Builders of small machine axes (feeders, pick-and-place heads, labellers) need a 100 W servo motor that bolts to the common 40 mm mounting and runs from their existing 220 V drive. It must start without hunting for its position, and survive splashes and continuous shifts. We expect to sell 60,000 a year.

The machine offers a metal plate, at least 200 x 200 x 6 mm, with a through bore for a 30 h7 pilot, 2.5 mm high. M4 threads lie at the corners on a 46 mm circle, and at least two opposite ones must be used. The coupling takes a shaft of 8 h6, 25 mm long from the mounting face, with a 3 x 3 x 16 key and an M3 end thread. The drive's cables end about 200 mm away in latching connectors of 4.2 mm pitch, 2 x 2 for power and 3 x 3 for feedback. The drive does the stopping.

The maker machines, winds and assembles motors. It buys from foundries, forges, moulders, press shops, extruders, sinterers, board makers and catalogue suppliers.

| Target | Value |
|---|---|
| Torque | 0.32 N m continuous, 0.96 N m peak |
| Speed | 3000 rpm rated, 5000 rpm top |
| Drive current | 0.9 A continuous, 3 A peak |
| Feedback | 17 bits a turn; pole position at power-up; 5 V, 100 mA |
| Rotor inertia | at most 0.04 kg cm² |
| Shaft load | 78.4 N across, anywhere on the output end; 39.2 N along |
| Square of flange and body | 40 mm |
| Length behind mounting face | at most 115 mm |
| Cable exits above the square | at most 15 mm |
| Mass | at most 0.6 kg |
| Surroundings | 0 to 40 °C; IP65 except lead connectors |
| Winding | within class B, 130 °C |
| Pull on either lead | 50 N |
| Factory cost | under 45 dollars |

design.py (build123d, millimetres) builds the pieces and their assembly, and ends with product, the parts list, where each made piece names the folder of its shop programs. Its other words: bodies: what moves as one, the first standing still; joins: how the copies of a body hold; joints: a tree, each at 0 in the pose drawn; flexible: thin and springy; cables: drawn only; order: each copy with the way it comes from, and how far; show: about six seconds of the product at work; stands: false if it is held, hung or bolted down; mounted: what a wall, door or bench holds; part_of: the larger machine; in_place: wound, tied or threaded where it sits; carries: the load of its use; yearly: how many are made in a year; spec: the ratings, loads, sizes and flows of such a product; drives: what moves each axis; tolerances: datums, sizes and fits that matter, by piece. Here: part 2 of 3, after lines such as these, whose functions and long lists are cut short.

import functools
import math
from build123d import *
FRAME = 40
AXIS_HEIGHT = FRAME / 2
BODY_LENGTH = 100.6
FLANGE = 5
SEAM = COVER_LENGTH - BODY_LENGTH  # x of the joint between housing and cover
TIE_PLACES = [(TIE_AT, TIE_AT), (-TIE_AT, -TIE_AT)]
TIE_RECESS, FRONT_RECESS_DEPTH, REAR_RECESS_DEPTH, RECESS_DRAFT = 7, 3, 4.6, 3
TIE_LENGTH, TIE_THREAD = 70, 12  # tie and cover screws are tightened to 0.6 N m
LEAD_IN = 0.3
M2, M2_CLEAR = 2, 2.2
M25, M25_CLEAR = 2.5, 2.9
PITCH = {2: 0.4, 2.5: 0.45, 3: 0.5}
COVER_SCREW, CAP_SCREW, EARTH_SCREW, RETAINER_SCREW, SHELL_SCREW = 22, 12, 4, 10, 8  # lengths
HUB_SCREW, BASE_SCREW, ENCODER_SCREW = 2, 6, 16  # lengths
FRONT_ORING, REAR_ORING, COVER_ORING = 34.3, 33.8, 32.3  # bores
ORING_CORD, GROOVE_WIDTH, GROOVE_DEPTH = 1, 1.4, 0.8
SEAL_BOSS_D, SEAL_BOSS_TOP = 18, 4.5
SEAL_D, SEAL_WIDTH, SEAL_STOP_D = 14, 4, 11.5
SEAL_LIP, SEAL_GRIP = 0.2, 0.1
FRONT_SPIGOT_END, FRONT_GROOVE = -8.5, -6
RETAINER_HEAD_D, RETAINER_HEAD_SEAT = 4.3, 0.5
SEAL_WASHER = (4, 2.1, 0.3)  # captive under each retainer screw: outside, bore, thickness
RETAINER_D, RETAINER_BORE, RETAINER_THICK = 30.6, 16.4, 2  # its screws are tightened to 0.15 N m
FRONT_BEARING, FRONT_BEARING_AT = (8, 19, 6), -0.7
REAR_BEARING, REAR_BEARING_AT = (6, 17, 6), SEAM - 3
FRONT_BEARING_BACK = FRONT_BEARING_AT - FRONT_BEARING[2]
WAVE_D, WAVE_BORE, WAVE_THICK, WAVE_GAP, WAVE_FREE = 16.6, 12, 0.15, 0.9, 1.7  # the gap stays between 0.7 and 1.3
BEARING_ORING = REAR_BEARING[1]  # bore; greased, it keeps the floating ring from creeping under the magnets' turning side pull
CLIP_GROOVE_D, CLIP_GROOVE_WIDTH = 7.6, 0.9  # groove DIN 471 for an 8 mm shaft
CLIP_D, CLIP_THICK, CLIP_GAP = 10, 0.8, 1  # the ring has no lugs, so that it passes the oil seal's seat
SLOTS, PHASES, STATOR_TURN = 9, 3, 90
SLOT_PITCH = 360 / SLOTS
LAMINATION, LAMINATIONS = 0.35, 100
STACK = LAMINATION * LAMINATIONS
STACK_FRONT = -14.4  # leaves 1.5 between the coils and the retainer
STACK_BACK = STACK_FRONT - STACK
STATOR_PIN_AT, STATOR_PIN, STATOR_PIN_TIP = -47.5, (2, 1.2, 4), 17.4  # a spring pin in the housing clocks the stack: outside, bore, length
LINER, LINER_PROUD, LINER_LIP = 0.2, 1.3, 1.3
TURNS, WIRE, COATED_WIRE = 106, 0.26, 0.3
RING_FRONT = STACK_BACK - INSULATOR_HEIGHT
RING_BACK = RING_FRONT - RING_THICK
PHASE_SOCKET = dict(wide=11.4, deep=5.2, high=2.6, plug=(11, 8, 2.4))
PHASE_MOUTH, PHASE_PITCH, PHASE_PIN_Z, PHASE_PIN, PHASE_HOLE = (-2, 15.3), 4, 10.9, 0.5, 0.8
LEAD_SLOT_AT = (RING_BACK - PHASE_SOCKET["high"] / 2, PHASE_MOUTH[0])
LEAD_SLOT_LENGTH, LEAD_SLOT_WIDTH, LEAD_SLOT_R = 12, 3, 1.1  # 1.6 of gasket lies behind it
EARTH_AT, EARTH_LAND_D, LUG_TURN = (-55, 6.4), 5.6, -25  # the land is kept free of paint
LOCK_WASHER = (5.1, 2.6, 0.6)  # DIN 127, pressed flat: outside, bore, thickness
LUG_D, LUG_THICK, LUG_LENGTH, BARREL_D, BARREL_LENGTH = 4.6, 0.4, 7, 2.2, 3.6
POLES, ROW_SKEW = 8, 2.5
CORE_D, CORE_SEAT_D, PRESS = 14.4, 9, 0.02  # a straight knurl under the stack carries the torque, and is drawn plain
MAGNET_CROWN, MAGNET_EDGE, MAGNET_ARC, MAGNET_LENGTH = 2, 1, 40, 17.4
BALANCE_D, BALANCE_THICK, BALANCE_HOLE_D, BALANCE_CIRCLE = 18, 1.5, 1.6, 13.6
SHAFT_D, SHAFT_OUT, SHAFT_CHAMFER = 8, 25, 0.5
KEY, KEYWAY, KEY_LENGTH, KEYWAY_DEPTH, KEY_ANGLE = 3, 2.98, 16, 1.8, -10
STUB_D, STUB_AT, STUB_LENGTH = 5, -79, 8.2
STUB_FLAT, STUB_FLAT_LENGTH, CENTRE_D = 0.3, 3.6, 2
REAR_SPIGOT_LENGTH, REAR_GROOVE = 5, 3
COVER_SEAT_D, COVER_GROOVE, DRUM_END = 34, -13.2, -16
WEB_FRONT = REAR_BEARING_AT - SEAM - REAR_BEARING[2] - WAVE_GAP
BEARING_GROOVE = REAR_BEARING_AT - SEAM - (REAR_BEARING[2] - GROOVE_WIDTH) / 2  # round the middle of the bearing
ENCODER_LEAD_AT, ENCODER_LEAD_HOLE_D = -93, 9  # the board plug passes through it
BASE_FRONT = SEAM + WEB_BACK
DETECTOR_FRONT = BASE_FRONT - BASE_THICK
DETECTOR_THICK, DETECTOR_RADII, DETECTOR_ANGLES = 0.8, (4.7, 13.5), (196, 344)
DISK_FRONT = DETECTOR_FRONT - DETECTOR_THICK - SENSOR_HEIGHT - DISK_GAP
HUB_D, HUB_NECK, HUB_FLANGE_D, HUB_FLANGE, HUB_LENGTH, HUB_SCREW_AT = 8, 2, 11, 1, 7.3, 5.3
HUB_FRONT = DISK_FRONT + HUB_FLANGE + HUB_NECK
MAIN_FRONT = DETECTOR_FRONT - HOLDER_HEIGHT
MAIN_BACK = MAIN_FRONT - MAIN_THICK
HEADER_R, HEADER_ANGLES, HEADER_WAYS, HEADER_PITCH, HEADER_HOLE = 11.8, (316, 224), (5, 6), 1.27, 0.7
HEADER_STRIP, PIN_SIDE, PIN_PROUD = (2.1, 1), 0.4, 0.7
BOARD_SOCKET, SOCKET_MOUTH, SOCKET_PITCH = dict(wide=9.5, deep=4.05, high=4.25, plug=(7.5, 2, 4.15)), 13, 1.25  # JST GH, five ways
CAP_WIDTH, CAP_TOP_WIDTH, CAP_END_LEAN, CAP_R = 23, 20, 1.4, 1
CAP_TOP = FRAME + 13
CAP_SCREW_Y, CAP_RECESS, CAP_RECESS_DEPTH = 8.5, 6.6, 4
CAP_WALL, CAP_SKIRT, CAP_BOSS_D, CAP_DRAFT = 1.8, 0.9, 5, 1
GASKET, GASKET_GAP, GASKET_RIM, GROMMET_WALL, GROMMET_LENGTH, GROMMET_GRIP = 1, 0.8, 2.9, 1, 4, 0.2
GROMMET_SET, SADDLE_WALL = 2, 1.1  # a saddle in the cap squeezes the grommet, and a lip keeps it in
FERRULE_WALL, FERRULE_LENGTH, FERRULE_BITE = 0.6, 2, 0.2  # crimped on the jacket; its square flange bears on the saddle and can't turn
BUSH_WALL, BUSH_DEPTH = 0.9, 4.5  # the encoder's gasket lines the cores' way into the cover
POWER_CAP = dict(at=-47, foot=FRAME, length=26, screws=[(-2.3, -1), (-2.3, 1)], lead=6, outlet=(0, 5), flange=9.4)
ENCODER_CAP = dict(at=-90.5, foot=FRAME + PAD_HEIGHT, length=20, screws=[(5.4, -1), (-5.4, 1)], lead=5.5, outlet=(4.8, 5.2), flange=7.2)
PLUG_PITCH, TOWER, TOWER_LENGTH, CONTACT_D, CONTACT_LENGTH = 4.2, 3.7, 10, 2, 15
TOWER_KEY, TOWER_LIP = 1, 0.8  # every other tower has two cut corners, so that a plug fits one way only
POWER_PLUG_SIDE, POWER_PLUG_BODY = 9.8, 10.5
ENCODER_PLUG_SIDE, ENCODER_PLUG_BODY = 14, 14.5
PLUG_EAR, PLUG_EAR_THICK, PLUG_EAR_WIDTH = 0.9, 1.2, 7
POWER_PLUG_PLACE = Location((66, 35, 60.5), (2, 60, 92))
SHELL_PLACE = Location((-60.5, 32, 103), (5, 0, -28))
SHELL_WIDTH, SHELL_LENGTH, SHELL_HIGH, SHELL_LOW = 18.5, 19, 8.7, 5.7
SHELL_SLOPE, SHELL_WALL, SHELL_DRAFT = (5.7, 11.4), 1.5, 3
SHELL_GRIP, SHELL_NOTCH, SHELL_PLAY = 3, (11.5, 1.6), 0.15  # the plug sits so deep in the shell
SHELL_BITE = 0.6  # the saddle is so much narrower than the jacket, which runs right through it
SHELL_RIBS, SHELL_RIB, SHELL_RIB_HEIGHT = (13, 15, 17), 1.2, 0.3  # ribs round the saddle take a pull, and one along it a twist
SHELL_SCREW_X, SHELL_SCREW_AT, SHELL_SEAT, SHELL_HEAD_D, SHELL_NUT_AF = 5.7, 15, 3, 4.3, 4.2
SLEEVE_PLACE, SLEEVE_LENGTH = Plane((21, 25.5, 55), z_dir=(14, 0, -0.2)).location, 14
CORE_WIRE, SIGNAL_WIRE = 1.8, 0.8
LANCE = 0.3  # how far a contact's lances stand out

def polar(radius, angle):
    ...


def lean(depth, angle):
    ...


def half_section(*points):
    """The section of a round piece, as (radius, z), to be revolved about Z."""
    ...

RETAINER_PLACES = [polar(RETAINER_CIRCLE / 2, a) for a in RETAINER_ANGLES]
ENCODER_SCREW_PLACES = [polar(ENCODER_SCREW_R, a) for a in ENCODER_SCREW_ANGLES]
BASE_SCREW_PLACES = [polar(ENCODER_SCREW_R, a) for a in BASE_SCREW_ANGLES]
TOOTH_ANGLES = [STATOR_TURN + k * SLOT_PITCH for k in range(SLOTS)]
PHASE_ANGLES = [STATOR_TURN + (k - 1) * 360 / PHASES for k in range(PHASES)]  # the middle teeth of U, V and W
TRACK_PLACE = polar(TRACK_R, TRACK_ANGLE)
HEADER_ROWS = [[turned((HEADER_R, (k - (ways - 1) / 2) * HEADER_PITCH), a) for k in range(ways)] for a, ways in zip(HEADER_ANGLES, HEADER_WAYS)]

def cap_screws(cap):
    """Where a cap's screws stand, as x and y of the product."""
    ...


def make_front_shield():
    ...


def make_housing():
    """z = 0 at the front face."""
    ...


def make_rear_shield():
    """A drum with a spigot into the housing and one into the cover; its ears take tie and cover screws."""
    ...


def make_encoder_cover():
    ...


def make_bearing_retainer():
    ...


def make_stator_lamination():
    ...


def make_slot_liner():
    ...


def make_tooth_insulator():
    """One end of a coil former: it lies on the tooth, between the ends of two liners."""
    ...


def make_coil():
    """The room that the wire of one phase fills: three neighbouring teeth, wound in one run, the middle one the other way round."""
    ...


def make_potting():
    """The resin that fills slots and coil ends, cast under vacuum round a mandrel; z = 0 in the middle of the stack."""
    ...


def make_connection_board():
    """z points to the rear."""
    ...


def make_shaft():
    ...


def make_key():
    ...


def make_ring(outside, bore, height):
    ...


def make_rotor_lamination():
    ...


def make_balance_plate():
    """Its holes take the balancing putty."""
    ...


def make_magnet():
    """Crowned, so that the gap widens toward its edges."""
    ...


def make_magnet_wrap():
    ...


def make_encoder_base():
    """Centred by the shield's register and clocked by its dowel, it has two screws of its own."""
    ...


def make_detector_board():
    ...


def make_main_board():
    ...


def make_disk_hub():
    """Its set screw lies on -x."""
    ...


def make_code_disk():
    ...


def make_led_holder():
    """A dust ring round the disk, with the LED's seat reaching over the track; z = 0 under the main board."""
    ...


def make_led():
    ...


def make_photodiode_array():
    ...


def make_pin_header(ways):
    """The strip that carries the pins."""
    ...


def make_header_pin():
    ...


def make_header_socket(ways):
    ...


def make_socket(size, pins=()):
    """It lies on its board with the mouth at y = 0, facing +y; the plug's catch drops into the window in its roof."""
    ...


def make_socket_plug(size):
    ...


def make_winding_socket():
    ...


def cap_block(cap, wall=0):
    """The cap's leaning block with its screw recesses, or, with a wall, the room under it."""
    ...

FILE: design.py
def grommet_outline(cap, x, play=0):
    """The arch round the lead, seen along x."""
    (y, z), radius = cap["outlet"], cap["lead"] / 2 + GROMMET_WALL + play
    with BuildSketch(Plane.YZ.offset(x)) as arch:
        with BuildLine():
            top = CenterArc((y, z), radius, 0, 180)
            foot = radius + lean(z, 2 * CAP_DRAFT)
            Polyline(top @ 1, (y - foot, 0), (y + foot, 0), top @ 0)
        make_face()
    return arch.sketch


def make_cap(cap):
    screws, length = [(x, side * CAP_SCREW_Y) for x, side in cap["screws"]], cap["length"]
    high, back = CAP_TOP - cap["foot"], length / 2 - GROMMET_SET - GROMMET_LENGTH
    with BuildPart() as hollow:
        add(cap_block(cap, CAP_WALL))
        with BuildSketch():
            with Locations((back, cap["outlet"][0])):
                Rectangle(length, cap["lead"] + 2 * (GROMMET_WALL + SADDLE_WALL), align=(Align.MIN, Align.CENTER))
        extrude(amount=high, taper=-CAP_DRAFT, mode=Mode.SUBTRACT)
        with BuildSketch():
            with Locations(*screws):
                Circle(CAP_BOSS_D / 2)
        extrude(amount=high - CAP_RECESS_DEPTH, taper=-CAP_DRAFT, mode=Mode.SUBTRACT)
        with BuildSketch():  # the gasket lies inside the skirt
            RectangleRounded(length - 2 * CAP_SKIRT, CAP_WIDTH - 2 * CAP_SKIRT, CAP_R / 2)
        extrude(amount=GASKET_GAP)
        extrude(grommet_outline(cap, back - 1), amount=GROMMET_LENGTH + 1.1, dir=(1, 0, 0))
        extrude(grommet_outline(cap, back, 0.2 - GROMMET_WALL), amount=2 * GROMMET_LENGTH, dir=(1, 0, 0))
    with BuildPart() as shell:
        add(cap_block(cap))
        add(hollow.part, mode=Mode.SUBTRACT)
        with BuildSketch():
            with Locations(*screws):
                Circle(M25_CLEAR / 2)
        extrude(amount=high, taper=CAP_DRAFT / 2, mode=Mode.SUBTRACT)
    return shell.part


def make_grommet(cap):
    """Gasket and grommet in one, drawn before they are squeezed; the encoder's has a bush as well."""
    screws, length = [(x, side * CAP_SCREW_Y) for x, side in cap["screws"]], cap["length"]
    front, bush = length / 2 - CAP_SKIRT - 0.1, (ENCODER_LEAD_AT - cap["at"], 0)
    with BuildPart() as seal:
        with BuildSketch():
            RectangleRounded(length - 2 * GASKET_RIM, CAP_WIDTH - 2 * GASKET_RIM, CAP_R)
            if cap is POWER_CAP:
                with Locations((EARTH_AT[0] - cap["at"], EARTH_AT[1])):
                    Circle(EARTH_LAND_D / 2)
                with Locations((LEAD_SLOT_AT[0] - cap["at"], LEAD_SLOT_AT[1])):
                    RectangleRounded(LEAD_SLOT_WIDTH, LEAD_SLOT_LENGTH, LEAD_SLOT_R)
            else:
                with Locations(bush):
                    Circle(ENCODER_LEAD_HOLE_D / 2, mode=Mode.SUBTRACT)
                    Rectangle(length, ENCODER_LEAD_HOLE_D, align=(Align.MAX, Align.CENTER), mode=Mode.SUBTRACT)
            with Locations(*screws):
                Circle(CAP_BOSS_D / 2 + 0.2, mode=Mode.SUBTRACT)
        window = extrude(amount=GASKET, mode=Mode.PRIVATE)
        with BuildSketch():
            RectangleRounded(2 * front, CAP_WIDTH - length + 2 * front, CAP_R / 2)
            with Locations(*screws):
                Circle(M25 / 2 + 0.05, mode=Mode.SUBTRACT)
        extrude(amount=GASKET)
        add(window, mode=Mode.SUBTRACT)
        if cap is ENCODER_CAP:
            with Locations(bush):
                Cylinder(ENCODER_LEAD_HOLE_D / 2, BUSH_DEPTH, align=(Align.CENTER, Align.CENTER, Align.MAX))
                Hole(ENCODER_LEAD_HOLE_D / 2 - BUSH_WALL)
        extrude(grommet_outline(cap, length / 2 - GROMMET_SET, GROMMET_GRIP), amount=GROMMET_LENGTH, dir=(-1, 0, 0))
        with BuildSketch(Plane.YZ):
            with Locations(cap["outlet"]):
                Circle((cap["lead"] - GROMMET_GRIP) / 2)
        extrude(amount=length, mode=Mode.SUBTRACT)
    return seal.part


def make_power_cap():
    return make_cap(POWER_CAP)


def make_encoder_cap():
    return make_cap(ENCODER_CAP)


def make_power_grommet():
    return make_grommet(POWER_CAP)


def make_encoder_grommet():
    return make_grommet(ENCODER_CAP)


def shell_block(wall=0):
    """Half of the plug's clamp shell, or its room: z = 0 is the split, and the lead leaves toward -y."""
    high, low, (start, end) = SHELL_HIGH - wall, SHELL_LOW - wall, SHELL_SLOPE
    length, width, draft = (end, ENCODER_PLUG_SIDE + 3 * SHELL_PLAY, CAP_DRAFT) if wall else (SHELL_LENGTH, SHELL_WIDTH, SHELL_DRAFT)
    with BuildPart() as block:
        with BuildSketch():
            with Locations((0, wall)):
                RectangleRounded(width, length + wall, 0.5, align=(Align.CENTER, Align.MAX))
        extrude(amount=high, taper=draft)
        with BuildSketch(Plane.YZ):
            Polygon((wall / 2 - start, high), (-FRAME, high), (-FRAME, low), (wall / 2 - end, low), align=None)
        extrude(amount=SHELL_WIDTH, both=True, mode=Mode.SUBTRACT)
    return block.part


def shell_outside():
    """The shell's skin, with the pockets of screw head and nut and the notch under the latch."""
    with BuildPart() as skin:
        add(shell_block())
        with BuildSketch(Plane.XY.offset(SHELL_SEAT)):
            with Locations((SHELL_SCREW_X, -SHELL_SCREW_AT)):
                Circle(SHELL_HEAD_D / 2)
            with Locations((-SHELL_SCREW_X, -SHELL_SCREW_AT)):
                RegularPolygon(SHELL_NUT_AF / 2, 6, major_radius=False, rotation=30)
        extrude(amount=SHELL_LOW - SHELL_SEAT, taper=-CAP_DRAFT, mode=Mode.SUBTRACT)
        with Locations((0, 0, SHELL_HIGH)):
            Box(SHELL_NOTCH[0], 2 * SHELL_NOTCH[1], 2 * SHELL_WALL, mode=Mode.SUBTRACT)
    return skin.part


def shell_saddle():
    """The room that the ribbed saddle leaves the jacket."""
    bore = (ENCODER_CAP["lead"] - SHELL_BITE) / 2
    rib = [(bore, SHELL_RIB / 2), (bore - SHELL_RIB_HEIGHT, SHELL_RIB / 4), (bore - SHELL_RIB_HEIGHT, -SHELL_RIB / 4), (bore, -SHELL_RIB / 2)]
    with BuildPart() as room:
        with BuildSketch():
            Polygon((0, 0), (bore, 0), *[(r, y - at) for at in SHELL_RIBS for r, y in rib], (bore, -SHELL_LENGTH), (0, -SHELL_LENGTH), align=None)
        revolve(axis=Axis.Y)
        with BuildSketch(Plane.XZ):
            with Locations((0, bore - 1.5 * SHELL_RIB_HEIGHT)):
                Trapezoid(SHELL_RIB, 2 * SHELL_RIB_HEIGHT, 60, rotation=180, align=(Align.CENTER, Align.MAX))
        extrude(amount=SHELL_LENGTH, mode=Mode.SUBTRACT)
    return room.part


def make_plug_shell():
    saddle = shell_saddle()
    with BuildPart() as shell:
        add(shell_outside())
        add(shell_block(SHELL_WALL), mode=Mode.SUBTRACT)
        with BuildSketch():  # slots for the plug's ears
            with Locations((0, PLUG_EAR_THICK / 2 - SHELL_GRIP)):
                Rectangle(ENCODER_PLUG_SIDE + 2 * (PLUG_EAR + SHELL_PLAY), PLUG_EAR_THICK + 2 * SHELL_PLAY)
        extrude(amount=PLUG_EAR_WIDTH / 2 + SHELL_PLAY, taper=CAP_DRAFT, mode=Mode.SUBTRACT)
        add(saddle, mode=Mode.SUBTRACT)
        with Locations(*[(side * SHELL_SCREW_X, -SHELL_SCREW_AT) for side in (-1, 1)]):
            Hole(M2_CLEAR / 2)
    return shell.part


def plug_ways(rows):
    return [((i - (rows - 1) / 2) * PLUG_PITCH, (j - (rows - 1) / 2) * PLUG_PITCH) for j in range(rows) for i in range(rows)]


def make_plug(rows, side, body):
    """z = 0 where the wires enter; the latch lies on +x."""
    face, tip = side / 2, body + TOWER_LENGTH
    keyed = [at for k, at in enumerate(plug_ways(rows)) if (k // rows + k % rows) % 2 == 0]
    with BuildSketch() as key_tower:
        Rectangle(TOWER, TOWER)
        chamfer(key_tower.vertices().group_by(Axis.X)[0], TOWER_KEY)
    with BuildPart() as plug:
        with BuildSketch():
            RectangleRounded(side, side, 0.4)
        extrude(amount=body)
        Box(PLUG_EAR_WIDTH, side + 2 * PLUG_EAR, PLUG_EAR_THICK, align=(Align.CENTER, Align.CENTER, Align.MIN))
        with BuildSketch(Plane.XY.offset(body)):
            with Locations(*[at for at in plug_ways(rows) if at not in keyed]):
                RectangleRounded(TOWER, TOWER, 0.4)
            with Locations(*keyed):
                add(key_tower.sketch)
        extrude(amount=TOWER_LENGTH)
        with BuildSketch(Plane.XZ):
            with Locations((face, body)):
                Polygon((0, -2.4), (2, -2.4), (2, -6), (2.6, -8), (4, -8), (4, -6.5), (3.4, -6), (3.4, 4.6), (2.8, 6), (1.6, 6),
                        (0.4, 4.2), (0.4, 3.2), (2, 3.2), (2, -1), (0, -1), align=None)
        extrude(amount=side / 5, both=True)
        with BuildSketch():
            with Locations(*plug_ways(rows)):
                Circle(CONTACT_D / 2)
        extrude(amount=tip, mode=Mode.SUBTRACT)
        with BuildSketch(Plane.XY.offset(body)):  # the contacts' lances spring out behind this step
            with Locations(*plug_ways(rows)):
                Circle(CONTACT_D / 2 + LANCE + 0.05)
        extrude(amount=TOWER_LENGTH - TOWER_LIP, mode=Mode.SUBTRACT)
        chamfer(plug.edges().group_by(Axis.Z)[-1].filter_by(lambda edge: edge.is_closed), LANCE)
    return plug.part


def make_contact():
    """A crimp socket, with z = 0 where its lances catch."""
    radius, tip = CONTACT_D / 2, TOWER_LENGTH - 1
    with BuildPart() as contact:
        revolve(half_section((radius - 0.25, tip), (radius, tip), (radius, 2), (radius + LANCE, 0), (radius, 0), (radius, tip - CONTACT_LENGTH),
                             (0, tip - CONTACT_LENGTH), (0, 0), (radius - 0.25, 0)), Axis.Z)
    return contact.part


def make_ferrule(cap):
    bore = cap["lead"] - 2 * FERRULE_BITE
    with BuildPart() as ferrule:
        with BuildSketch():
            Circle(bore / 2 + FERRULE_WALL)
        extrude(amount=FERRULE_LENGTH)
        with BuildSketch(Plane.XY.offset(FERRULE_LENGTH)):
            RectangleRounded(cap["flange"], cap["flange"], FERRULE_WALL / 2)
        extrude(amount=-FERRULE_WALL)
        Hole(bore / 2)
    return ferrule.part


def make_shrink_sleeve():
    jacket, cores = POWER_CAP["lead"] / 2, 2.2
    inside = [(jacket, -SLEEVE_LENGTH), (jacket, 1), (cores, 4), (cores, SLEEVE_LENGTH)]
    with BuildPart() as sleeve:
        revolve(half_section(*inside, *[(r + 0.3, z) for r, z in reversed(inside)]), Axis.Z)
    return sleeve.part


def make_earth_lug():
    with BuildPart() as lug:
        with BuildSketch():
            Circle(LUG_D / 2)
            Rectangle(LUG_LENGTH - 1, 2, align=(Align.MIN, Align.CENTER))
            Circle(M25 / 2 + 0.1, mode=Mode.SUBTRACT)
        extrude(amount=LUG_THICK)
        with Locations(Location((LUG_LENGTH - BARREL_LENGTH / 2, 0, BARREL_D / 2 + 0.1), (0, 90, 0))):
            Cylinder(BARREL_D / 2, BARREL_LENGTH)
    return lug.part


# ---------------------------------------------------------------- Standard parts

def screw_shank(diameter, length):
    tip = 0.12 * diameter
    return [(diameter / 2, 0), (diameter / 2, tip - length), (diameter / 2 - tip, -length), (0, -length)]


def make_cap_screw(length):
    """ISO 4762, M2.5."""
    with BuildPart() as screw:
        revolve(half_section((0, 2.5), (2.05, 2.5), (2.25, 2.25), (2.25, 0), *screw_shank(M25, length)), Axis.Z)
        with BuildSketch(Plane.XY.offset(2.5)):
            RegularPolygon(1, 6, major_radius=False)
        extrude(amount=-1.4, mode=Mode.SUBTRACT)
    return screw.part


def make_pan_screw(diameter, length):
    """ISO 7045."""
    high = {M2: 1.6, M25: 2.1}[diameter]
    with BuildPart() as screw:
        with BuildSketch(Plane.XZ):
            with BuildLine():
                rim = Polyline((diameter, 0.45 * high), (diameter, 0), *screw_shank(diameter, length), (0, high), (0.55 * diameter, high))
                RadiusArc(rim @ 1, rim @ 0, 0.7 * diameter)
            make_face()
        revolve(axis=Axis.Z)
        with BuildSketch(Plane.XY.offset(high)):
            Rectangle(diameter, diameter / 4)
            Rectangle(diameter / 4, diameter)
        extrude(amount=-high / 2, mode=Mode.SUBTRACT)
    return screw.part


def make_set_screw():
    """ISO 4026, M2."""
    with BuildPart() as screw:
        revolve(half_section((0, 0), *screw_shank(M2, HUB_SCREW)), Axis.Z)
        with BuildSketch():
            RegularPolygon(0.45, 6, major_radius=False)
        extrude(amount=-0.8, mode=Mode.SUBTRACT)
    return screw.part


def make_stator_pin():
    """ISO 8752, drawn a little over its hole."""
    outside, bore, length = STATOR_PIN
    with BuildPart() as pin:
        add(make_ring(outside + 2 * PRESS, bore, length))
        Box(outside, LEAD_IN, length, align=(Align.MIN, Align.CENTER, Align.MIN), mode=Mode.SUBTRACT)
    return pin.part


def make_nut():
    """ISO 4032, M2."""
    with BuildPart() as nut:
        with BuildSketch():
            RegularPolygon(2, 6, major_radius=False, rotation=30)
            Circle(M2 / 2, mode=Mode.SUBTRACT)
        extrude(amount=1.6)
    return nut.part


def inner_ring_d(bearing):
    bore, outside, _ = bearing
    return bore + 0.32 * (outside - bore)


def ball_track(bearing, play=0):
    bore, outside, width = bearing
    with BuildPart() as track:
        with Locations((0, 0, width / 2)):
            Torus((bore + outside) / 4, 0.14 * (outside - bore) + play)
    return track.part


def make_inner_ring(bearing):
    bore, _, width = bearing
    inside, outside = bore / 2, inner_ring_d(bearing) / 2
    with BuildPart() as ring:
        revolve(half_section((inside + LEAD_IN, 0), (outside, 0), (outside, width), (inside + LEAD_IN, width), (inside, width - LEAD_IN), (inside, LEAD_IN)), Axis.Z)
        add(ball_track(bearing, 0.02), mode=Mode.SUBTRACT)
    return ring.part


def make_outer_ring(bearing):
    """With its balls and shields."""
    _, diameter, width = bearing
    inside, outside = inner_ring_d(bearing) / 2 + 0.05, diameter / 2
    with BuildPart() as ring:
        revolve(half_section((inside, 0), (outside - LEAD_IN, 0), (outside, LEAD_IN), (outside, width - LEAD_IN), (outside - LEAD_IN, width), (inside, width)), Axis.Z)
        add(ball_track(bearing))
    return ring.part


def make_circlip():
    with BuildPart() as clip:
        add(make_ring(CLIP_D, CLIP_GROOVE_D, CLIP_THICK))
        Box(CLIP_GAP, CLIP_D, CLIP_THICK, align=(Align.CENTER, Align.MIN, Align.MIN), mode=Mode.SUBTRACT)
    return clip.part


def make_wave_washer():
    """Three waves, drawn at its free height about z = 0."""
    rise = (WAVE_FREE - WAVE_THICK) / 2
    rims = [Edge.make_spline([(*polar(d / 2, a), polar(rise, 3 * a)[0] - WAVE_THICK / 2) for a in range(0, 360, 10)], periodic=True) for d in (WAVE_BORE, WAVE_D)]
    with BuildPart() as washer:
        add(Solid.extrude(Face.make_surface_from_curves(*rims), (0, 0, WAVE_THICK)))
    return washer.part


def make_oil_seal():
    """Lip and rubber case are drawn before they are squeezed; z = 0 at the open side, which faces the oil outside."""
    lip, case = SHAFT_D / 2 - SEAL_LIP, SEAL_D / 2 + SEAL_GRIP
    with BuildPart() as seal:
        revolve(half_section((case - LEAD_IN, SEAL_WIDTH), (case, SEAL_WIDTH - LEAD_IN), (case, 0), (case - 1, 0), (case - 1, 3), (lip + 1.1, 3), (lip + 1.3, 0.6),
                             (lip + 0.6, 0.6), (lip, 1.2), (lip + 0.4, 3), (lip + 0.4, SEAL_WIDTH)), Axis.Z)
    return seal.part


def make_oring(bore):
    with BuildPart() as ring:
        Torus((bore + ORING_CORD) / 2, ORING_CORD / 2)
    return ring.part


# ---------------------------------------------------------------- Places

def forward(x, turn=0, at=(0, 0)):
    """On the motor's axis (or beside it, at), with z toward the shaft's tip."""
    return Plane((x, at[0], AXIS_HEIGHT + at[1]), x_dir=(0, 1, 0), z_dir=(1, 0, 0)).location * Rot(0, 0, turn)


def rearward(x, turn=0, at=(0, 0)):
    return Plane((x, at[0], AXIS_HEIGHT + at[1]), x_dir=(0, -1, 0), z_dir=(-1, 0, 0)).location * Rot(0, 0, turn)


def point(place, *local):
    return list((place * Location(local)).position)


def way(place, *local):
    return list(Vector(point(place, *local)) - place.position)


def outlet(cap, back):
    """The lead's centre, so far behind the cap's front."""
    return cap["at"] + cap["length"] / 2 - back, cap["outlet"][0], cap["foot"] + cap["outlet"][1]


JACKET_IN = GROMMET_SET + GROMMET_LENGTH + FERRULE_LENGTH + 0.2
SHEETS = [STACK_FRONT - (k + 1) * LAMINATION for k in range(LAMINATIONS)]
MAGNET_PLACES = [forward(x, k * 360 / POLES + skew) for x, skew in ((STACK_FRONT - MAGNET_LENGTH, 0), (STACK_BACK, ROW_SKEW)) for k in range(POLES)]
SHELL_HALVES = [SHELL_PLACE * Plane((0, 0, 0), x_dir=(0, side, 0), z_dir=(side, 0, 0)).location for side in (1, -1)]
ENCODER_PLUG_PLACE = SHELL_PLACE * Pos(0, 0, -SHELL_GRIP)
ENCODER_WAYS = [plug_ways(3)[pin - 1] for pin in (1, 4, 7, 8, 9)]  # data +, data -, 5 V, 0 V, shield
SOCKET_WAYS = (2, 1, 3, 4, 5)  # the same, on the encoder board
CONTACT_PLACES = ([POWER_PLUG_PLACE * Pos(x, y, POWER_PLUG_BODY) for x, y in plug_ways(2)]
                  + [ENCODER_PLUG_PLACE * Pos(x, y, ENCODER_PLUG_BODY) for x, y in ENCODER_WAYS])
LUG_PLACE = Location((*EARTH_AT, FRAME), LUG_TURN)
STRIP_PLACES = [rearward(DETECTOR_FRONT - DETECTOR_THICK, 180 - a, polar(HEADER_R, a)) for a in HEADER_ANGLES]
HEADER_SOCKET_PLACES = [forward(MAIN_FRONT, a, polar(HEADER_R, a)) for a in HEADER_ANGLES]
SOCKET_PLACE = rearward(MAIN_BACK, at=(0, SOCKET_MOUTH))
PHASE_SOCKET_PLACE = rearward(RING_BACK, at=PHASE_MOUTH)
HUB_SCREW_PLACE = forward(HUB_FRONT - HUB_SCREW_AT, KEY_ANGLE) * Location((STUB_D / 2 - STUB_FLAT + HUB_SCREW, 0, 0), (0, 90, 0))

if __name__ == "__main__":
    stator_lamination, rotor_lamination, magnet = make_stator_lamination(), make_rotor_lamination(), make_magnet()
    liner, insulator, coil, balance_plate = make_slot_liner(), make_tooth_insulator(), make_coil(), make_balance_plate()
    tie_screw, cover_screw, cap_screw = make_cap_screw(TIE_LENGTH), make_cap_screw(COVER_SCREW), make_pan_screw(M25, CAP_SCREW)
    retainer_screw, base_screw, encoder_screw, shell_screw = (make_pan_screw(M2, length) for length in (RETAINER_SCREW, BASE_SCREW, ENCODER_SCREW, SHELL_SCREW))
    shell, nut, contact, header_pin = make_plug_shell(), make_nut(), make_contact(), make_header_pin()
    sealing_washer = make_ring(*SEAL_WASHER)
    assembly = Compound(children=[
        forward(0) * make_front_shield(),  # Front shield-1
        forward(-FLANGE) * make_housing(),  # Housing-1
        forward(SEAM) * make_rear_shield(),  # Rear shield-1
        forward(SEAM) * make_encoder_cover(),  # Encoder cover-1
        *[forward(-FRONT_RECESS_DEPTH, at=at) * tie_screw for at in TIE_PLACES],  # Tie screw with thread lock
        *[rearward(REAR_RECESS_DEPTH - BODY_LENGTH, at=at) * cover_screw for at in TIE_PLACES],  # Cover screw with thread lock
        forward(FRONT_GROOVE - GROOVE_WIDTH / 2) * make_oring(FRONT_ORING),  # Front O-ring-1
        forward(SEAM + REAR_GROOVE - GROOVE_WIDTH / 2) * make_oring(REAR_ORING),  # Rear O-ring-1
        forward(SEAM + COVER_GROOVE - GROOVE_WIDTH / 2) * make_oring(COVER_ORING),  # Cover O-ring-1
        rearward(SEAL_BOSS_TOP) * make_oil_seal(),  # Oil seal-1
        *[forward(x, STATOR_TURN) * stator_lamination for x in SHEETS],  # Stator lamination
        *[forward(STACK_BACK - LINER_PROUD, a + SLOT_PITCH / 2) * liner for a in TOOTH_ANGLES],  # Slot liner
        *[forward(STACK_FRONT, a) * insulator for a in TOOTH_ANGLES],  # Tooth insulator
        *[rearward(STACK_BACK, 180 - a) * insulator for a in TOOTH_ANGLES],  # Tooth insulator
        *[forward(STACK_FRONT - STACK / 2, a) * coil for a in PHASE_ANGLES],  # Stator coil
        forward(STACK_FRONT - STACK / 2, STATOR_TURN) * make_potting(),  # Stator potting-1
        Location((STATOR_PIN_AT, 0, AXIS_HEIGHT + STATOR_PIN_TIP)) * make_stator_pin(),  # Stator pin-1
        rearward(RING_FRONT) * make_connection_board(),  # Connection board-1
        PHASE_SOCKET_PLACE * make_winding_socket(),  # Winding socket-1
        PHASE_SOCKET_PLACE * make_socket_plug(PHASE_SOCKET),  # Winding plug-1
        forward(0, KEY_ANGLE) * make_shaft(),  # Shaft-1
        forward(0, KEY_ANGLE) * make_key(),  # Key-1
        *[forward(x, ROW_SKEW * (k >= LAMINATIONS / 2)) * rotor_lamination for k, x in enumerate(SHEETS)],  # Rotor lamination
        *[forward(x) * balance_plate for x in (STACK_FRONT, STACK_BACK - BALANCE_THICK)],  # Balance plate
        *[place * magnet for place in MAGNET_PLACES],  # Rotor magnet
        forward(STACK_BACK) * make_magnet_wrap(),  # Magnet wrap-1
        forward(FRONT_BEARING_BACK) * make_inner_ring(FRONT_BEARING),  # Front bearing inner ring-1
        forward(FRONT_BEARING_BACK) * make_outer_ring(FRONT_BEARING),  # Front bearing outer ring-1
        forward(FRONT_BEARING_AT) * make_circlip(),  # Circlip-1
        forward(FRONT_BEARING_BACK - RETAINER_THICK) * make_bearing_retainer(),  # Bearing retainer-1
        *[forward(RETAINER_HEAD_SEAT, at=at) * sealing_washer for at in RETAINER_PLACES],  # Sealing washer
        *[forward(RETAINER_HEAD_SEAT + SEAL_WASHER[2], at=at) * retainer_screw for at in RETAINER_PLACES],  # Retainer screw with thread lock
        rearward(REAR_BEARING_AT) * make_inner_ring(REAR_BEARING),  # Rear bearing inner ring-1
        rearward(REAR_BEARING_AT) * make_outer_ring(REAR_BEARING),  # Rear bearing outer ring-1
        forward(SEAM + WEB_FRONT + WAVE_GAP / 2) * make_wave_washer(),  # Wave washer-1
        forward(SEAM + BEARING_GROOVE - GROOVE_WIDTH / 2) * make_oring(BEARING_ORING),  # Bearing O-ring-1
        rearward(BASE_FRONT) * make_encoder_base(),  # Encoder base-1
        rearward(DETECTOR_FRONT) * make_detector_board(),  # Detector board-1
        rearward(DETECTOR_FRONT - DETECTOR_THICK, at=TRACK_PLACE) * make_photodiode_array(),  # Photodiode array-1
        STRIP_PLACES[0] * make_pin_header(HEADER_WAYS[0]),  # Pin header-1
        STRIP_PLACES[1] * make_pin_header(HEADER_WAYS[1]),  # Six-way pin header-1

        *[rearward(DETECTOR_FRONT + PIN_PROUD, 180 - a, at) * header_pin for a, row in zip(HEADER_ANGLES, HEADER_ROWS) for at in row],  # Header pin
        *[rearward(DETECTOR_FRONT, at=at) * base_screw for at in BASE_SCREW_PLACES],  # Base screw with thread lock
        rearward(HUB_FRONT, -KEY_ANGLE) * make_disk_hub(),  # Disk hub-1
        rearward(DISK_FRONT) * make_code_disk(),  # Encoder code disk-1
        HUB_SCREW_PLACE * make_set_screw(),  # Hub screw with thread lock-1
        forward(MAIN_FRONT) * make_led_holder(),  # LED holder-1
        forward(MAIN_FRONT, at=TRACK_PLACE) * make_led(),  # Encoder LED-1
        HEADER_SOCKET_PLACES[0] * make_header_socket(HEADER_WAYS[0]),  # Header socket-1
        HEADER_SOCKET_PLACES[1] * make_header_socket(HEADER_WAYS[1]),  # Six-way header socket-1
        rearward(MAIN_FRONT) * make_main_board(),  # Encoder board-1
        *[rearward(MAIN_BACK, at=at) * encoder_screw for at in ENCODER_SCREW_PLACES],  # Encoder screw with thread lock
        SOCKET_PLACE * make_socket(BOARD_SOCKET),  # Board socket-1
        SOCKET_PLACE * make_socket_plug(BOARD_SOCKET),  # Board plug-1
        Location((POWER_CAP["at"], 0, POWER_CAP["foot"])) * make_power_cap(),  # Power cap-1
        Location((POWER_CAP["at"], 0, POWER_CAP["foot"])) * make_power_grommet(),  # Power grommet-1
        Location((ENCODER_CAP["at"], 0, ENCODER_CAP["foot"])) * make_encoder_cap(),  # Encoder cap-1
        Location((ENCODER_CAP["at"], 0, ENCODER_CAP["foot"])) * make_encoder_grommet(),  # Encoder grommet-1
        Location(outlet(POWER_CAP, JACKET_IN), (0, 90, 0)) * make_ferrule(POWER_CAP),  # Power lead ferrule-1
        Location(outlet(ENCODER_CAP, JACKET_IN), (0, 90, 0)) * make_ferrule(ENCODER_CAP),  # Encoder lead ferrule-1
        *[Location((x, y, CAP_TOP - CAP_RECESS_DEPTH)) * cap_screw for x, y in cap_screws(POWER_CAP) + cap_screws(ENCODER_CAP)],  # Cap screw with thread lock
        LUG_PLACE * make_earth_lug(),  # Earth lug-1
        LUG_PLACE * Pos(0, 0, LUG_THICK) * make_ring(*LOCK_WASHER),  # Earth lock washer-1
        LUG_PLACE * Pos(0, 0, LUG_THICK + LOCK_WASHER[2]) * make_pan_screw(M25, EARTH_SCREW),  # Earth screw-1
        SLEEVE_PLACE * make_shrink_sleeve(),  # Shrink sleeve-1
        POWER_PLUG_PLACE * make_plug(2, POWER_PLUG_SIDE, POWER_PLUG_BODY),  # Power plug-1
        ENCODER_PLUG_PLACE * make_plug(3, ENCODER_PLUG_SIDE, ENCODER_PLUG_BODY),  # Encoder plug-1
        *[place * contact for place in CONTACT_PLACES],  # Plug contact
        *[half * shell for half in SHELL_HALVES],  # Plug shell
        *[half * Pos(SHELL_SCREW_X, -SHELL_SCREW_AT, SHELL_SEAT) * shell_screw for half in SHELL_HALVES],  # Shell screw
        *[half * Pos(-SHELL_SCREW_X, -SHELL_SCREW_AT, SHELL_SEAT) * nut for half in SHELL_HALVES],  # Shell nut
    ])


# ---------------------------------------------------------------- Leads

def cable(diameter, finish, points, first=None, last=None):
    """A smooth run through the points; first and last are its directions at the ends."""
    points = [Vector(*p) for p in points]
    steps = [(b - a).normalized() for a, b in zip(points, points[1:])]
    ways = [Vector(*first) if first else steps[0], *[a + b for a, b in zip(steps, steps[1:])], Vector(*last) if last else steps[-1]]
    return {"d": diameter, "finish": finish, "through": [["stator", list(p), list(w.normalized())] for p, w in zip(points, ways)]}


def bunched(points, u, v):
    """The run of one core of a bunch, u beside and v above the bunch's middle."""
    points = [Vector(p) for p in points]
    ways = [(b - a).normalized() for a, b in zip(points[:1] + points, points[1:] + points[-1:])]
    sides = [w.cross(Vector(0, 0, 1)).normalized() for w in ways]
    return [p + side * u + side.cross(w) * v for p, w, side in zip(points, ways, sides)]


def twist_tie(centre, along, across, long, wide):
    place = Plane(centre, x_dir=Vector(along).cross(Vector(across)).cross(Vector(along)), z_dir=along).location
    return cable(0.8, "black plastic", [point(place, polar(long, a)[0], polar(wide, a)[1], a / 400) for a in range(0, 406, 45)])


POWER_COIL = [(-24.5, 4, 49.5), (-15.5, 6, 58.5), (-11, 2, 66.5), (-13, -6, 78.5), (-20, -13, 84.5), (-30, -16.5, 84), (-37, -16, 77),
              (-38.5, -13, 70.5), (-35.5, 0.5, 59.5), (-28.5, 9, 52.5), (-17, 12.5, 51), (-4.5, 12, 56.5), (2.5, 6.5, 67), (0.5, -0.5, 76),
              (-5, -10, 84.5), (-12, -18, 91), (-23.5, -20.5, 93.5), (-34.5, -16, 89), (-38, -6.5, 80.5), (-37, 3.5, 72), (-33, 14.5, 64.5),
              (-25.5, 23, 60), (-13, 26.5, 57.5)]
ENCODER_COIL = [(-76, 9, 52.5), (-68.5, 11, 62.5), (-67.5, 2.5, 77.5), (-75.5, 0.5, 85), (-88.5, -0.5, 85), (-97.5, 1, 76), (-99.5, 7, 66),
                (-96.5, 16, 54.5), (-87, 21.5, 47.5), (-74, 23, 48), (-63.5, 20.5, 57), (-61, 15.5, 69.5), (-65.5, 10.5, 81.5), (-76, 5.5, 90),
                (-89.5, 4.5, 90.5), (-99.5, 8, 81.5), (-99.5, 14, 68.5), (-90, 15, 60.5), (-76, 16.5, 61), (-66.5, 25.5, 64), (-62, 34, 73)]
POWER_COLOURS = ["#d22630 plastic", "white plastic", "black plastic", "#8fb52c plastic"]  # U, V, W, earth
SIGNAL_COLOURS = ["blue plastic", "#20306a plastic", "#d22630 plastic", "black plastic", "grey plastic"]
CRIMP = TOWER_LENGTH - 1 - CONTACT_LENGTH
JACKET_END = outlet(POWER_CAP, JACKET_IN)
SHELL_JACKET_END = 1 - SHELL_SLOPE[1]
# Under the power cap the phases arch over to their plug. The earth core lies in a loop below them, and is the last to go taut
PHASE_RUNS = [[(1.6, 0.3), (-47, 2.2, 47.4), (-52.5, 2.1, 48.2)], [(0, 1.5), (-47, 0, 48.6), (-52.5, -1.2, 48.6)], [(-1.6, 0.3), (-47, -2.4, 47.2), (-52.5, -3.2, 47.4)]]
EARTH_LOOP = [(0, -1.5), (-45.5, 2, 44), (-49.3, 3.6, 44.4), (-52.8, 0, 44), (-48.8, -4.4, 43), (-44, -1, 41.4), (-45.3, 2.4, 41.1)]
# The encoder's cores are long enough to be plugged in while the cover is off; their slack is then coiled under the cap
SERVICE_LOOP = [(-92.5, 3.6, 47.6), (-95.8, 0, 49), (-94.8, -4.8, 49.2), (-91.2, -5.4, 47.6), (-89.3, -2, 45.6), (-91.6, 1.2, 44.8),
                (-95.5, 0, 45.6), (-95.8, -3.6, 45.8), (-93, -3.8, 44.6), (-93.2, -0.8, 41.5)]
CORE_ANGLES = (279, 207, 351, 135, 63)  # in the bunch, by the ways of the board plug

leads = [
    cable(POWER_CAP["lead"], "black rubber", [JACKET_END, outlet(POWER_CAP, 1), *POWER_COIL, point(SLEEVE_PLACE, 0, 0, -SLEEVE_LENGTH), point(SLEEVE_PLACE, 0, 0, 0)]),
    cable(ENCODER_CAP["lead"], "black rubber", [outlet(ENCODER_CAP, JACKET_IN), outlet(ENCODER_CAP, 1), *ENCODER_COIL,
                                                point(SHELL_PLACE, 0, 0, -SHELL_LENGTH - 2), point(SHELL_PLACE, 0, 0, SHELL_JACKET_END)]),
    twist_tie((-10, 9.5, 58.5), (0.6, -0.1, 0.75), (6, 3.5, -6), 8.2, 4),
    twist_tie((-65, 18.5, 66.5), (0.2, 0.1, 0.9), (0, 1, -0.4), 10, 6.5),
]
for colour, contact_place, (u, v) in zip(POWER_COLOURS, CONTACT_PLACES, plug_ways(2)):
    u, v = u / PLUG_PITCH * CORE_WIRE, v / PLUG_PITCH * CORE_WIRE
    bunch = Plane(SLEEVE_PLACE.position, x_dir=Vector(0, 1, 0), z_dir=way(SLEEVE_PLACE, 0, 0, 1)).location * Rot(0, 0, -10)
    leads.append(cable(CORE_WIRE, colour, [point(bunch, u, v, 0), point(bunch, u, v, SLEEVE_LENGTH), point(bunch * Pos(1.5, 1.5), u, v, 26),
                                           point(contact_place, 0, 0, -POWER_PLUG_BODY), point(contact_place, 0, 0, CRIMP)]))
for k, (colour, ((u, v), *run)) in enumerate(zip(POWER_COLOURS, PHASE_RUNS)):
    back = point(PHASE_SOCKET_PLACE, (k - 1) * PHASE_PITCH, PHASE_SOCKET["plug"][1], PHASE_SOCKET["high"] / 2)
    leads.append(cable(CORE_WIRE, colour, [Vector(JACKET_END) + (0, u, v), *run, back], (-1, 0, 0), (0, 0, -1)))
leads.append(cable(CORE_WIRE, POWER_COLOURS[3], [Vector(JACKET_END) + (0, *EARTH_LOOP[0]), *EARTH_LOOP[1:], point(LUG_PLACE, LUG_LENGTH, 0, BARREL_D / 2)],
                   (-1, 0, 0), way(LUG_PLACE, -1, 0, 0)))
for colour, contact_place, (x, y), number in zip(SIGNAL_COLOURS, CONTACT_PLACES[4:], ENCODER_WAYS, SOCKET_WAYS):
    (u, v), pin = polar(0.7, CORE_ANGLES[number - 1]), (3 - number) * SOCKET_PITCH
    leads.append(cable(SIGNAL_WIRE, colour, [point(SHELL_PLACE, x / 5, y / 5, SHELL_JACKET_END), point(contact_place, 0, 0, -ENCODER_PLUG_BODY), point(contact_place, 0, 0, CRIMP)],
                       way(SHELL_PLACE, 0, 0, 1)))
    back = point(SOCKET_PLACE, pin, BOARD_SOCKET["plug"][1], BOARD_SOCKET["high"] / 2)
    leads.append(cable(SIGNAL_WIRE, colour, [*bunched([outlet(ENCODER_CAP, JACKET_IN), *SERVICE_LOOP], u, v), back], (-1, 0, 0), (0, 0, -1)))


# ---------------------------------------------------------------- Product

def copies(name, count, first=1):
    return [f"{name}-{k}" for k in range(first, first + count)]


def put(names, direction=None, travel=None):
    return {"put": [names] if isinstance(names, str) else names, **({"from": list(direction), "travel": travel} if direction else {})}


FRONT, REAR, TOP = (1, 0, 0), (-1, 0, 0), (0, 0, 1)
STATOR_SHEETS, ROTOR_SHEETS = copies("Stator lamination", LAMINATIONS), copies("Rotor lamination", LAMINATIONS)
COILS, LINERS, INSULATORS, MAGNETS = copies("Stator coil", PHASES), copies("Slot liner", SLOTS), copies("Tooth insulator", 2 * SLOTS), copies("Rotor magnet", 2 * POLES)
FRONT_RINGS, REAR_RINGS = ([f"{end} bearing {ring} ring-1" for ring in ("inner", "outer")] for end in ("Front", "Rear"))
STRIPS, HEADER_SOCKETS = ["Pin header-1", "Six-way pin header-1"], ["Header socket-1", "Six-way header socket-1"]
PINS = copies("Header pin", sum(HEADER_WAYS))
PIN_ROWS = [PINS[:HEADER_WAYS[0]], PINS[HEADER_WAYS[0]:]]
SHELL_SIDES = [way(half, 0, 0, 1) for half in SHELL_HALVES]

product = {
    "name": "100 W AC servo motor, 40 mm flange, with optical encoder",
    "yearly": 60000,
    "pieces": {
        "Front shield": {"folder": "front_shield", "material": "aluminium A380", "finish": "black paint"},
        "Housing": {"folder": "housing", "material": "aluminium 6063-T6", "finish": "black paint"},
        "Rear shield": {"folder": "rear_shield", "material": "aluminium A380", "finish": "aluminium"},
        "Encoder cover": {"folder": "encoder_cover", "material": "aluminium A380", "finish": "black paint"},
        "Bearing retainer": {"folder": "bearing_retainer", "material": "steel DC01", "finish": "zinc steel"},
        "Stator lamination": {"folder": "stator_lamination", "material": "electrical steel M270-35A", "finish": "steel"},
        "Tooth insulator": {"folder": "tooth_insulator", "material": "PBT-GF30 V0", "finish": "#e8e2d0 plastic"},
        "Connection board": {"folder": "connection_board", "material": "FR4", "finish": "green plastic"},
        "Shaft": {"folder": "shaft", "material": "steel C45", "finish": "steel"},
        "Rotor lamination": {"folder": "rotor_lamination", "material": "electrical steel M270-35A", "finish": "steel"},
        "Balance plate": {"folder": "balance_plate", "material": "brass C260", "finish": "brass"},
        "Encoder base": {"folder": "encoder_base", "material": "PPS-GF40", "finish": "black plastic"},
        "LED holder": {"folder": "led_holder", "material": "PPS-GF40", "finish": "black plastic"},
        "Disk hub": {"folder": "disk_hub", "material": "aluminium 6061-T6", "finish": "aluminium"},
        "Detector board": {"folder": "detector_board", "material": "FR4", "finish": "green plastic"},
        "Encoder board": {"folder": "encoder_board", "material": "FR4", "finish": "green plastic"},
        "Power cap": {"folder": "power_cap", "material": "PBT-GF30 V0", "finish": "black plastic"},
        "Encoder cap": {"folder": "encoder_cap", "material": "PBT-GF30 V0", "finish": "black plastic"},
        "Power grommet": {"folder": "power_grommet", "material": "rubber NBR", "finish": "black rubber"},
        "Encoder grommet": {"folder": "encoder_grommet", "material": "rubber NBR", "finish": "black rubber"},
        "Plug shell": {"folder": "plug_shell", "material": "PA6-GF30", "finish": "black plastic"},
        # Wire, slot film, resin and banding tape are bought in bulk; the maker's winders, inserter and potting mould give them their form
        "Stator coil": {"bought": f"enamelled copper wire {WIRE} mm, class F, three coils of {TURNS} turns", "material": "copper", "finish": "copper", "grams": 13.7},
        "Stator potting": {"bought": "filled epoxy potting resin, class F", "material": "epoxy", "finish": "#3a342c plastic", "grams": 10},
        "Stator pin": {"bought": "spring pin ISO 8752 2 x 4", "material": "spring steel", "finish": "blackened steel", "grams": 0.06},
        "Winding socket": {"bought": "side-entry board socket, 3 ways, 4 mm pitch, 300 V 3 A, reflow grade", "finish": "#e8e2d0 plastic", "grams": 0.3},
        "Winding plug": {"bought": "keyed plug with crimp contacts, 3 ways, 4 mm pitch, 300 V 3 A, 125 C", "finish": "white plastic", "grams": 0.5},
        "Slot liner": {"bought": "slot insulation, creased polyester film 0.2 mm, class B", "material": "PET", "finish": "white plastic", "grams": 0.18, "flexible": True},
        "Rotor magnet": {"bought": "NdFeB arc magnet N42SH, nickel plated", "finish": "nickel", "grams": 1.2},
        "Magnet wrap": {"bought": "resin-impregnated glass banding tape 0.15 mm", "material": "glass fibre", "finish": "#d8c58a plastic", "grams": 0.6},
        "Front bearing inner ring": {"bought": "BEARING 698"},
        "Front bearing outer ring": {"bought": "BEARING 698"},
        "Rear bearing inner ring": {"bought": "ball bearing 606-2Z, 6 x 17 x 6", "material": "steel", "finish": "steel", "grams": 1.8},
        "Rear bearing outer ring": {"bought": "ball bearing 606-2Z, 6 x 17 x 6", "material": "steel", "finish": "steel", "grams": 4.2},
        "Circlip": {"bought": "snap ring without lugs for an 8 mm shaft, 0.8 thick", "material": "spring steel", "finish": "blackened steel", "grams": 0.2, "flexible": True},
        "Wave washer": {"bought": "wave spring washer for a 17 mm bearing, 15 N at 0.7 mm of travel", "material": "spring steel", "finish": "blackened steel", "grams": 0.15, "flexible": True},
        "Key": {"bought": "parallel key DIN 6885 AB 3 x 3 x 16", "material": "steel", "finish": "steel", "grams": 1.1},
        "Oil seal": {"bought": "shaft oil seal 8 x 14 x 4 NBR", "material": "rubber NBR", "finish": "black rubber", "grams": 0.8},
        "Sealing washer": {"bought": "sealing washer for M2, soft aluminium, 2.1 x 4 x 0.3, supplied captive on its screw", "material": "aluminium", "finish": "aluminium", "grams": 0.01},
        "Front O-ring": {"bought": f"ORING {FRONT_ORING}x{ORING_CORD}"},
        "Rear O-ring": {"bought": f"ORING {REAR_ORING}x{ORING_CORD}"},
        "Cover O-ring": {"bought": f"ORING {COVER_ORING}x{ORING_CORD}"},
        "Bearing O-ring": {"bought": f"ORING {BEARING_ORING}x{ORING_CORD}"},
        "Encoder code disk": {"bought": "chromed glass code disk, 512 lines, index, and U V W tracks for 8 poles", "material": "glass", "finish": "clear", "grams": 0.6},
        "Encoder LED": {"bought": "point-source infrared LED with collimating lens, TO-46, 850 nm, 20 mA, beam 4 mm within 1 degree", "finish": "nickel", "grams": 0.3},
        "Photodiode array": {"bought": "phased photodiode array with reticle and amplifiers: differential sine and cosine, index, U V W; 3.3 V, DFN-12 4 x 4",
                             "finish": "black plastic", "grams": 0.04},
        "Pin header": {"bought": "stacking header 1 x 5, 1.27 mm: its insulating strip", "material": "PA6", "finish": "black plastic", "grams": 0.02},
        "Six-way pin header": {"bought": "stacking header 1 x 6, 1.27 mm: its insulating strip", "material": "PA6", "finish": "black plastic", "grams": 0.024},
        "Header pin": {"bought": "stacking header, 1.27 mm: one gilt pin", "material": "brass", "finish": "gold", "grams": 0.011},
        "Header socket": {"bought": "socket strip 1 x 5, 1.27 mm, gilt contacts", "finish": "black plastic", "grams": 0.1},
        "Six-way header socket": {"bought": "socket strip 1 x 6, 1.27 mm, gilt contacts", "finish": "black plastic", "grams": 0.12},
        "Board socket": {"bought": "JST GH socket SM05B-GHS-TB", "finish": "#e8e2d0 plastic", "grams": 0.2},
        "Board plug": {"bought": "JST GH latching plug GHR-05V-S with crimp contacts", "finish": "white plastic", "grams": 0.1},
        "Power plug": {"bought": "latching plug housing 2 x 2, 4.2 mm pitch, 600 V 9 A", "material": "PA6", "finish": "black plastic", "grams": 1.3},
        "Encoder plug": {"bought": "latching plug housing 3 x 3, 4.2 mm pitch", "material": "PA6", "finish": "black plastic", "grams": 3},
        "Plug contact": {"bought": "crimp socket contact for 4.2 mm housings, tinned brass", "material": "brass", "finish": "tin", "grams": 0.15},
        "Earth lug": {"bought": "ring terminal M2.5, tinned brass", "material": "brass", "finish": "tin", "grams": 0.2},
        "Power lead ferrule": {"bought": "crimp ferrule with square flange for a 6 mm jacket", "material": "brass", "finish": "tin", "grams": 0.5},
        "Encoder lead ferrule": {"bought": "crimp ferrule with square flange for a 5.5 mm jacket", "material": "brass", "finish": "tin", "grams": 0.3},
        "Shrink sleeve": {"bought": "heat-shrink sleeve 8 mm, 2:1", "material": "polyolefin", "finish": "black rubber", "grams": 0.2, "flexible": True},
        "Tie screw with thread lock": {"bought": f"socket head motor tie screw M2.5 x {TIE_LENGTH}, class 12.9", "material": "steel", "finish": "blackened steel", "grams": 2.9,
                                       "threads": [{"male": True, "d": M25, "pitch": PITCH[M25], "from": [0, 0, TIE_THREAD - TIE_LENGTH], "to": [0, 0, -TIE_LENGTH]}]},
        "Cover screw with thread lock": {"bought": f"ISO4762 M2.5x{COVER_SCREW}", "finish": "blackened steel"},
        "Retainer screw with thread lock": {"bought": f"ISO7045 M2x{RETAINER_SCREW}", "finish": "blackened steel"},
        "Encoder screw with thread lock": {"bought": f"ISO7045 M2x{ENCODER_SCREW}"},
        "Base screw with thread lock": {"bought": f"ISO7045 M2x{BASE_SCREW}"},
        "Hub screw with thread lock": {"bought": f"ISO4026 M2x{HUB_SCREW}"},
        "Cap screw with thread lock": {"bought": f"ISO7045 M2.5x{CAP_SCREW}", "finish": "blackened steel"},
        "Earth lock washer": {"bought": "spring lock washer DIN 127 for M2.5", "material": "spring steel", "finish": "zinc steel", "grams": 0.07},
        "Earth screw": {"bought": f"ISO7045 M2.5x{EARTH_SCREW}"},
        "Shell screw": {"bought": f"ISO7045 M2x{SHELL_SCREW}", "finish": "blackened steel"},
        "Shell nut": {"bought": "ISO4032 M2", "finish": "blackened steel"},
    },
    "bodies": {
        "stator": ["Front shield-1", "Housing-1"],
        "rotor": ["Shaft-1", "Key-1", *ROTOR_SHEETS, *copies("Balance plate", 2), *MAGNETS, "Magnet wrap-1", FRONT_RINGS[0], REAR_RINGS[0], "Circlip-1",
                  "Disk hub-1", "Encoder code disk-1", "Hub screw with thread lock-1"],
    },
    "joins": [
        # Both stacks are bonded sheet to sheet by their coating
        *[[a, b, "glue"] for sheets in (STATOR_SHEETS, ROTOR_SHEETS) for a, b in zip(sheets, sheets[1:])],
        # The stack is coated with one-part epoxy and shrunk in, with the housing at 150 C. The film is cured at 120 C, so that it stays
        # pressed while the motor runs hot; only the fit is listed
        *[[sheet, "Housing-1", "press"] for sheet in STATOR_SHEETS],
        *[[name, "Shaft-1", "press"] for name in [*ROTOR_SHEETS, *copies("Balance plate", 2), FRONT_RINGS[0], REAR_RINGS[0], "Key-1"]],
        ["Stator pin-1", "Housing-1", "press"],
        # The resin bonds coils, liners, insulators and board to the stack
        *[[name, "Stator potting-1", "glue"] for name in (*COILS, *LINERS, *INSULATORS, "Connection board-1", STATOR_SHEETS[0], STATOR_SHEETS[-1])],
        *[[name, "Connection board-1", "solder"] for name in (*COILS, "Winding socket-1")],
        # Each magnet is glued on the fifty sheets under it, which take its torque; only its end joint to a balance plate is listed
        *[[magnet, f"Balance plate-{k // POLES + 1}", "glue"] for k, magnet in enumerate(MAGNETS)],
        *[["Magnet wrap-1", magnet, "glue"] for magnet in MAGNETS],
        ["Oil seal-1", "Front shield-1", "press"],
        ["Circlip-1", "Shaft-1", "snap"],
        ["Encoder code disk-1", "Disk hub-1", "glue"],
        ["Detector board-1", "Encoder base-1", "glue"],
        *[[pin, strip, "press"] for strip, row in zip(STRIPS, PIN_ROWS) for pin in row],
        *[[name, "Detector board-1", "solder"] for name in ("Photodiode array-1", *PINS)],
        *[[name, "Encoder board-1", "solder"] for name in ("Encoder LED-1", "Board socket-1", *HEADER_SOCKETS)],
        ["Board plug-1", "Board socket-1", "snap"],
        ["Winding plug-1", "Winding socket-1", "snap"],
        # The pins are held by their contacts' springs, and pull out by hand
        *[[pin, socket, "press"] for socket, row in zip(HEADER_SOCKETS, PIN_ROWS) for pin in row],
        *[[contact, "Power plug-1" if k < 4 else "Encoder plug-1", "snap"] for k, contact in enumerate(copies("Plug contact", 9))],
        # Ferrules, sleeve, lug and contacts are crimped or shrunk on the leads, and the shell clamps its lead; leads take no joins
    ],
    "joints": [{"name": "shaft", "type": "hinge", "on": "stator", "moves": "rotor", "at": [0, 0, AXIS_HEIGHT], "axis": FRONT}],
    "drives": [{"joint": "shaft", "by": ["Stator coil-1", "Rotor magnet-1"], "rated": 0.32, "peak": 0.96, "speed": 30000, "brake": False}],
    # Supplies, both from the servo drive, which also limits the current and stops the motor:
    #   three phases, 220 V class, 0.9 A rated and up to 3 A peak: power plug 1 U, 2 V, 3 W, by the winding plug to the connection board and the coils; 4 earth, to the housing
    #   5 V, 0.1 A: encoder plug 7 and 8, to the encoder board, whose regulator gives 3.3 V to processor
    #   position data: encoder plug 1 and 4, RS-485; the shield is on 9. From power-up the U V W tracks give the poles' place, and the index then refines it
    "cables": leads,
    # The leads come with their grommets, ferrules, sleeve, lug and inner plugs on them; these pieces are listed where they come to rest
    "order": [
        {"group": "connection board", "steps": [put("Connection board-1"), put("Winding socket-1", REAR, 5)]},
        {"group": "stator", "steps": [
            put(STATOR_SHEETS[0]), *[put(sheet, REAR, 5) for sheet in STATOR_SHEETS[1:]],
            put(LINERS, FRONT, 40), put(INSULATORS[:SLOTS], FRONT, 10), put(INSULATORS[SLOTS:], REAR, 10),
            {"put": COILS, "in_place": "wound"}, put("@connection board", REAR, 10), {"put": ["Stator potting-1"], "in_place": "poured"}]},
        # Bearing and retainer go into the open shield, which lies on the bench
        *[{"group": f"retainer screw {k}", "steps": [put(f"Retainer screw with thread lock-{k}"), put(f"Sealing washer-{k}", REAR, 12)]} for k in (1, 2, 3)],
        {"group": "front shield", "steps": [
            put("Front shield-1"), put("Front O-ring-1", REAR, 5), put(FRONT_RINGS, REAR, 10), put("Bearing retainer-1", REAR, 5),
            *[put(f"@retainer screw {k}", FRONT, 15) for k in (1, 2, 3)]]},
        # Each half of the core is pressed on from a nest that clocks its ribs. A sleeve through the seal's seat presses the front bearing's inner ring home
        {"group": "rotor", "steps": [
            put("Shaft-1"), put("Balance plate-1", REAR, 80), *[put(sheet, REAR, 80) for sheet in ROTOR_SHEETS], put("Balance plate-2", REAR, 40),
            *[put(magnet, way(place, 1, 0, 0), 10) for magnet, place in zip(MAGNETS, MAGNET_PLACES)],
            {"put": ["Magnet wrap-1"], "in_place": "wound"},
            put(REAR_RINGS, REAR, 20), put("@front shield", FRONT, 40), put("Circlip-1", FRONT, 30)]},
        {"group": "rear shield", "steps": [
            put("Rear shield-1"), put("Rear O-ring-1", FRONT, 5), put("Cover O-ring-1", REAR, 5), put("Wave washer-1", FRONT, 20), put("Bearing O-ring-1", FRONT, 15)]},
        *[{"group": f"header {k}", "steps": [put(strip), put(row, REAR, 5)]} for k, (strip, row) in enumerate(zip(STRIPS, PIN_ROWS), 1)],
        {"group": "detector", "steps": [
            put("Detector board-1"), put("Photodiode array-1", REAR, 5), put("@header 1", REAR, 5), put("@header 2", REAR, 5), put("Encoder base-1", FRONT, 5)]},
        {"group": "hub", "steps": [put("Disk hub-1"), put("Hub screw with thread lock-1", way(HUB_SCREW_PLACE, 0, 0, 1), 5)]},
        {"group": "encoder board", "steps": [put("Encoder board-1"), put("Board socket-1", REAR, 5), put(["Encoder LED-1", *HEADER_SOCKETS], FRONT, 5)]},
        put("Housing-1"), put("Stator pin-1", TOP, 5), put("@stator", FRONT, 60), put("@rotor", FRONT, 90), put("@rear shield", REAR, 30),
        put(copies("Tie screw with thread lock", 2), FRONT, 80), put("Oil seal-1", FRONT, 30),
        put("@detector", REAR, 15), put(copies("Base screw with thread lock", 2), REAR, 15), put("@hub", REAR, 15), put("Encoder code disk-1", REAR, 10),
        put("LED holder-1", REAR, 20), put("@encoder board", REAR, 15), put(copies("Encoder screw with thread lock", 2), REAR, 25),
        # The board plug is threaded through the cover's hole, and latched in the open before the cover goes on
        put("Board plug-1", TOP, 10), put("Encoder cover-1", REAR, 40), put(copies("Cover screw with thread lock", 2), REAR, 30),
        put("Earth lug-1", TOP, 10), put("Earth lock washer-1", TOP, 10), put("Earth screw-1", TOP, 10),
        put(["Power grommet-1", "Encoder grommet-1"], TOP, 10), put("Winding plug-1", TOP, 15), put(["Power lead ferrule-1", "Encoder lead ferrule-1"], TOP, 10),
        put(["Power cap-1", "Encoder cap-1"], TOP, 15), put(copies("Cap screw with thread lock", 4), TOP, 15),
        put("Shrink sleeve-1", way(SLEEVE_PLACE, 0, 0, 1), 10),
        put("Power plug-1", way(POWER_PLUG_PLACE, 0, 0, 1), 10), put(copies("Plug contact", 4), way(POWER_PLUG_PLACE, 0, 0, -1), 21),
        put("Encoder plug-1", way(SHELL_PLACE, 0, 0, 1), 10), put(copies("Plug contact", 5, 5), way(SHELL_PLACE, 0, 0, -1), 25),
        *[put(half, side, 15) for half, side in zip(copies("Plug shell", 2), SHELL_SIDES)],
        *[put([f"Shell nut-{k}"], side, 10) for k, side in enumerate(SHELL_SIDES, 1)],
        *[put([f"Shell screw-{k}"], side, 15) for k, side in enumerate(SHELL_SIDES, 1)],
        put("Key-1", way(forward(0, KEY_ANGLE), 1, 0, 0), 5),
        # After the test the rating text is lasered into the housing's paint; labels would stand out of the 40 mm square
    ],
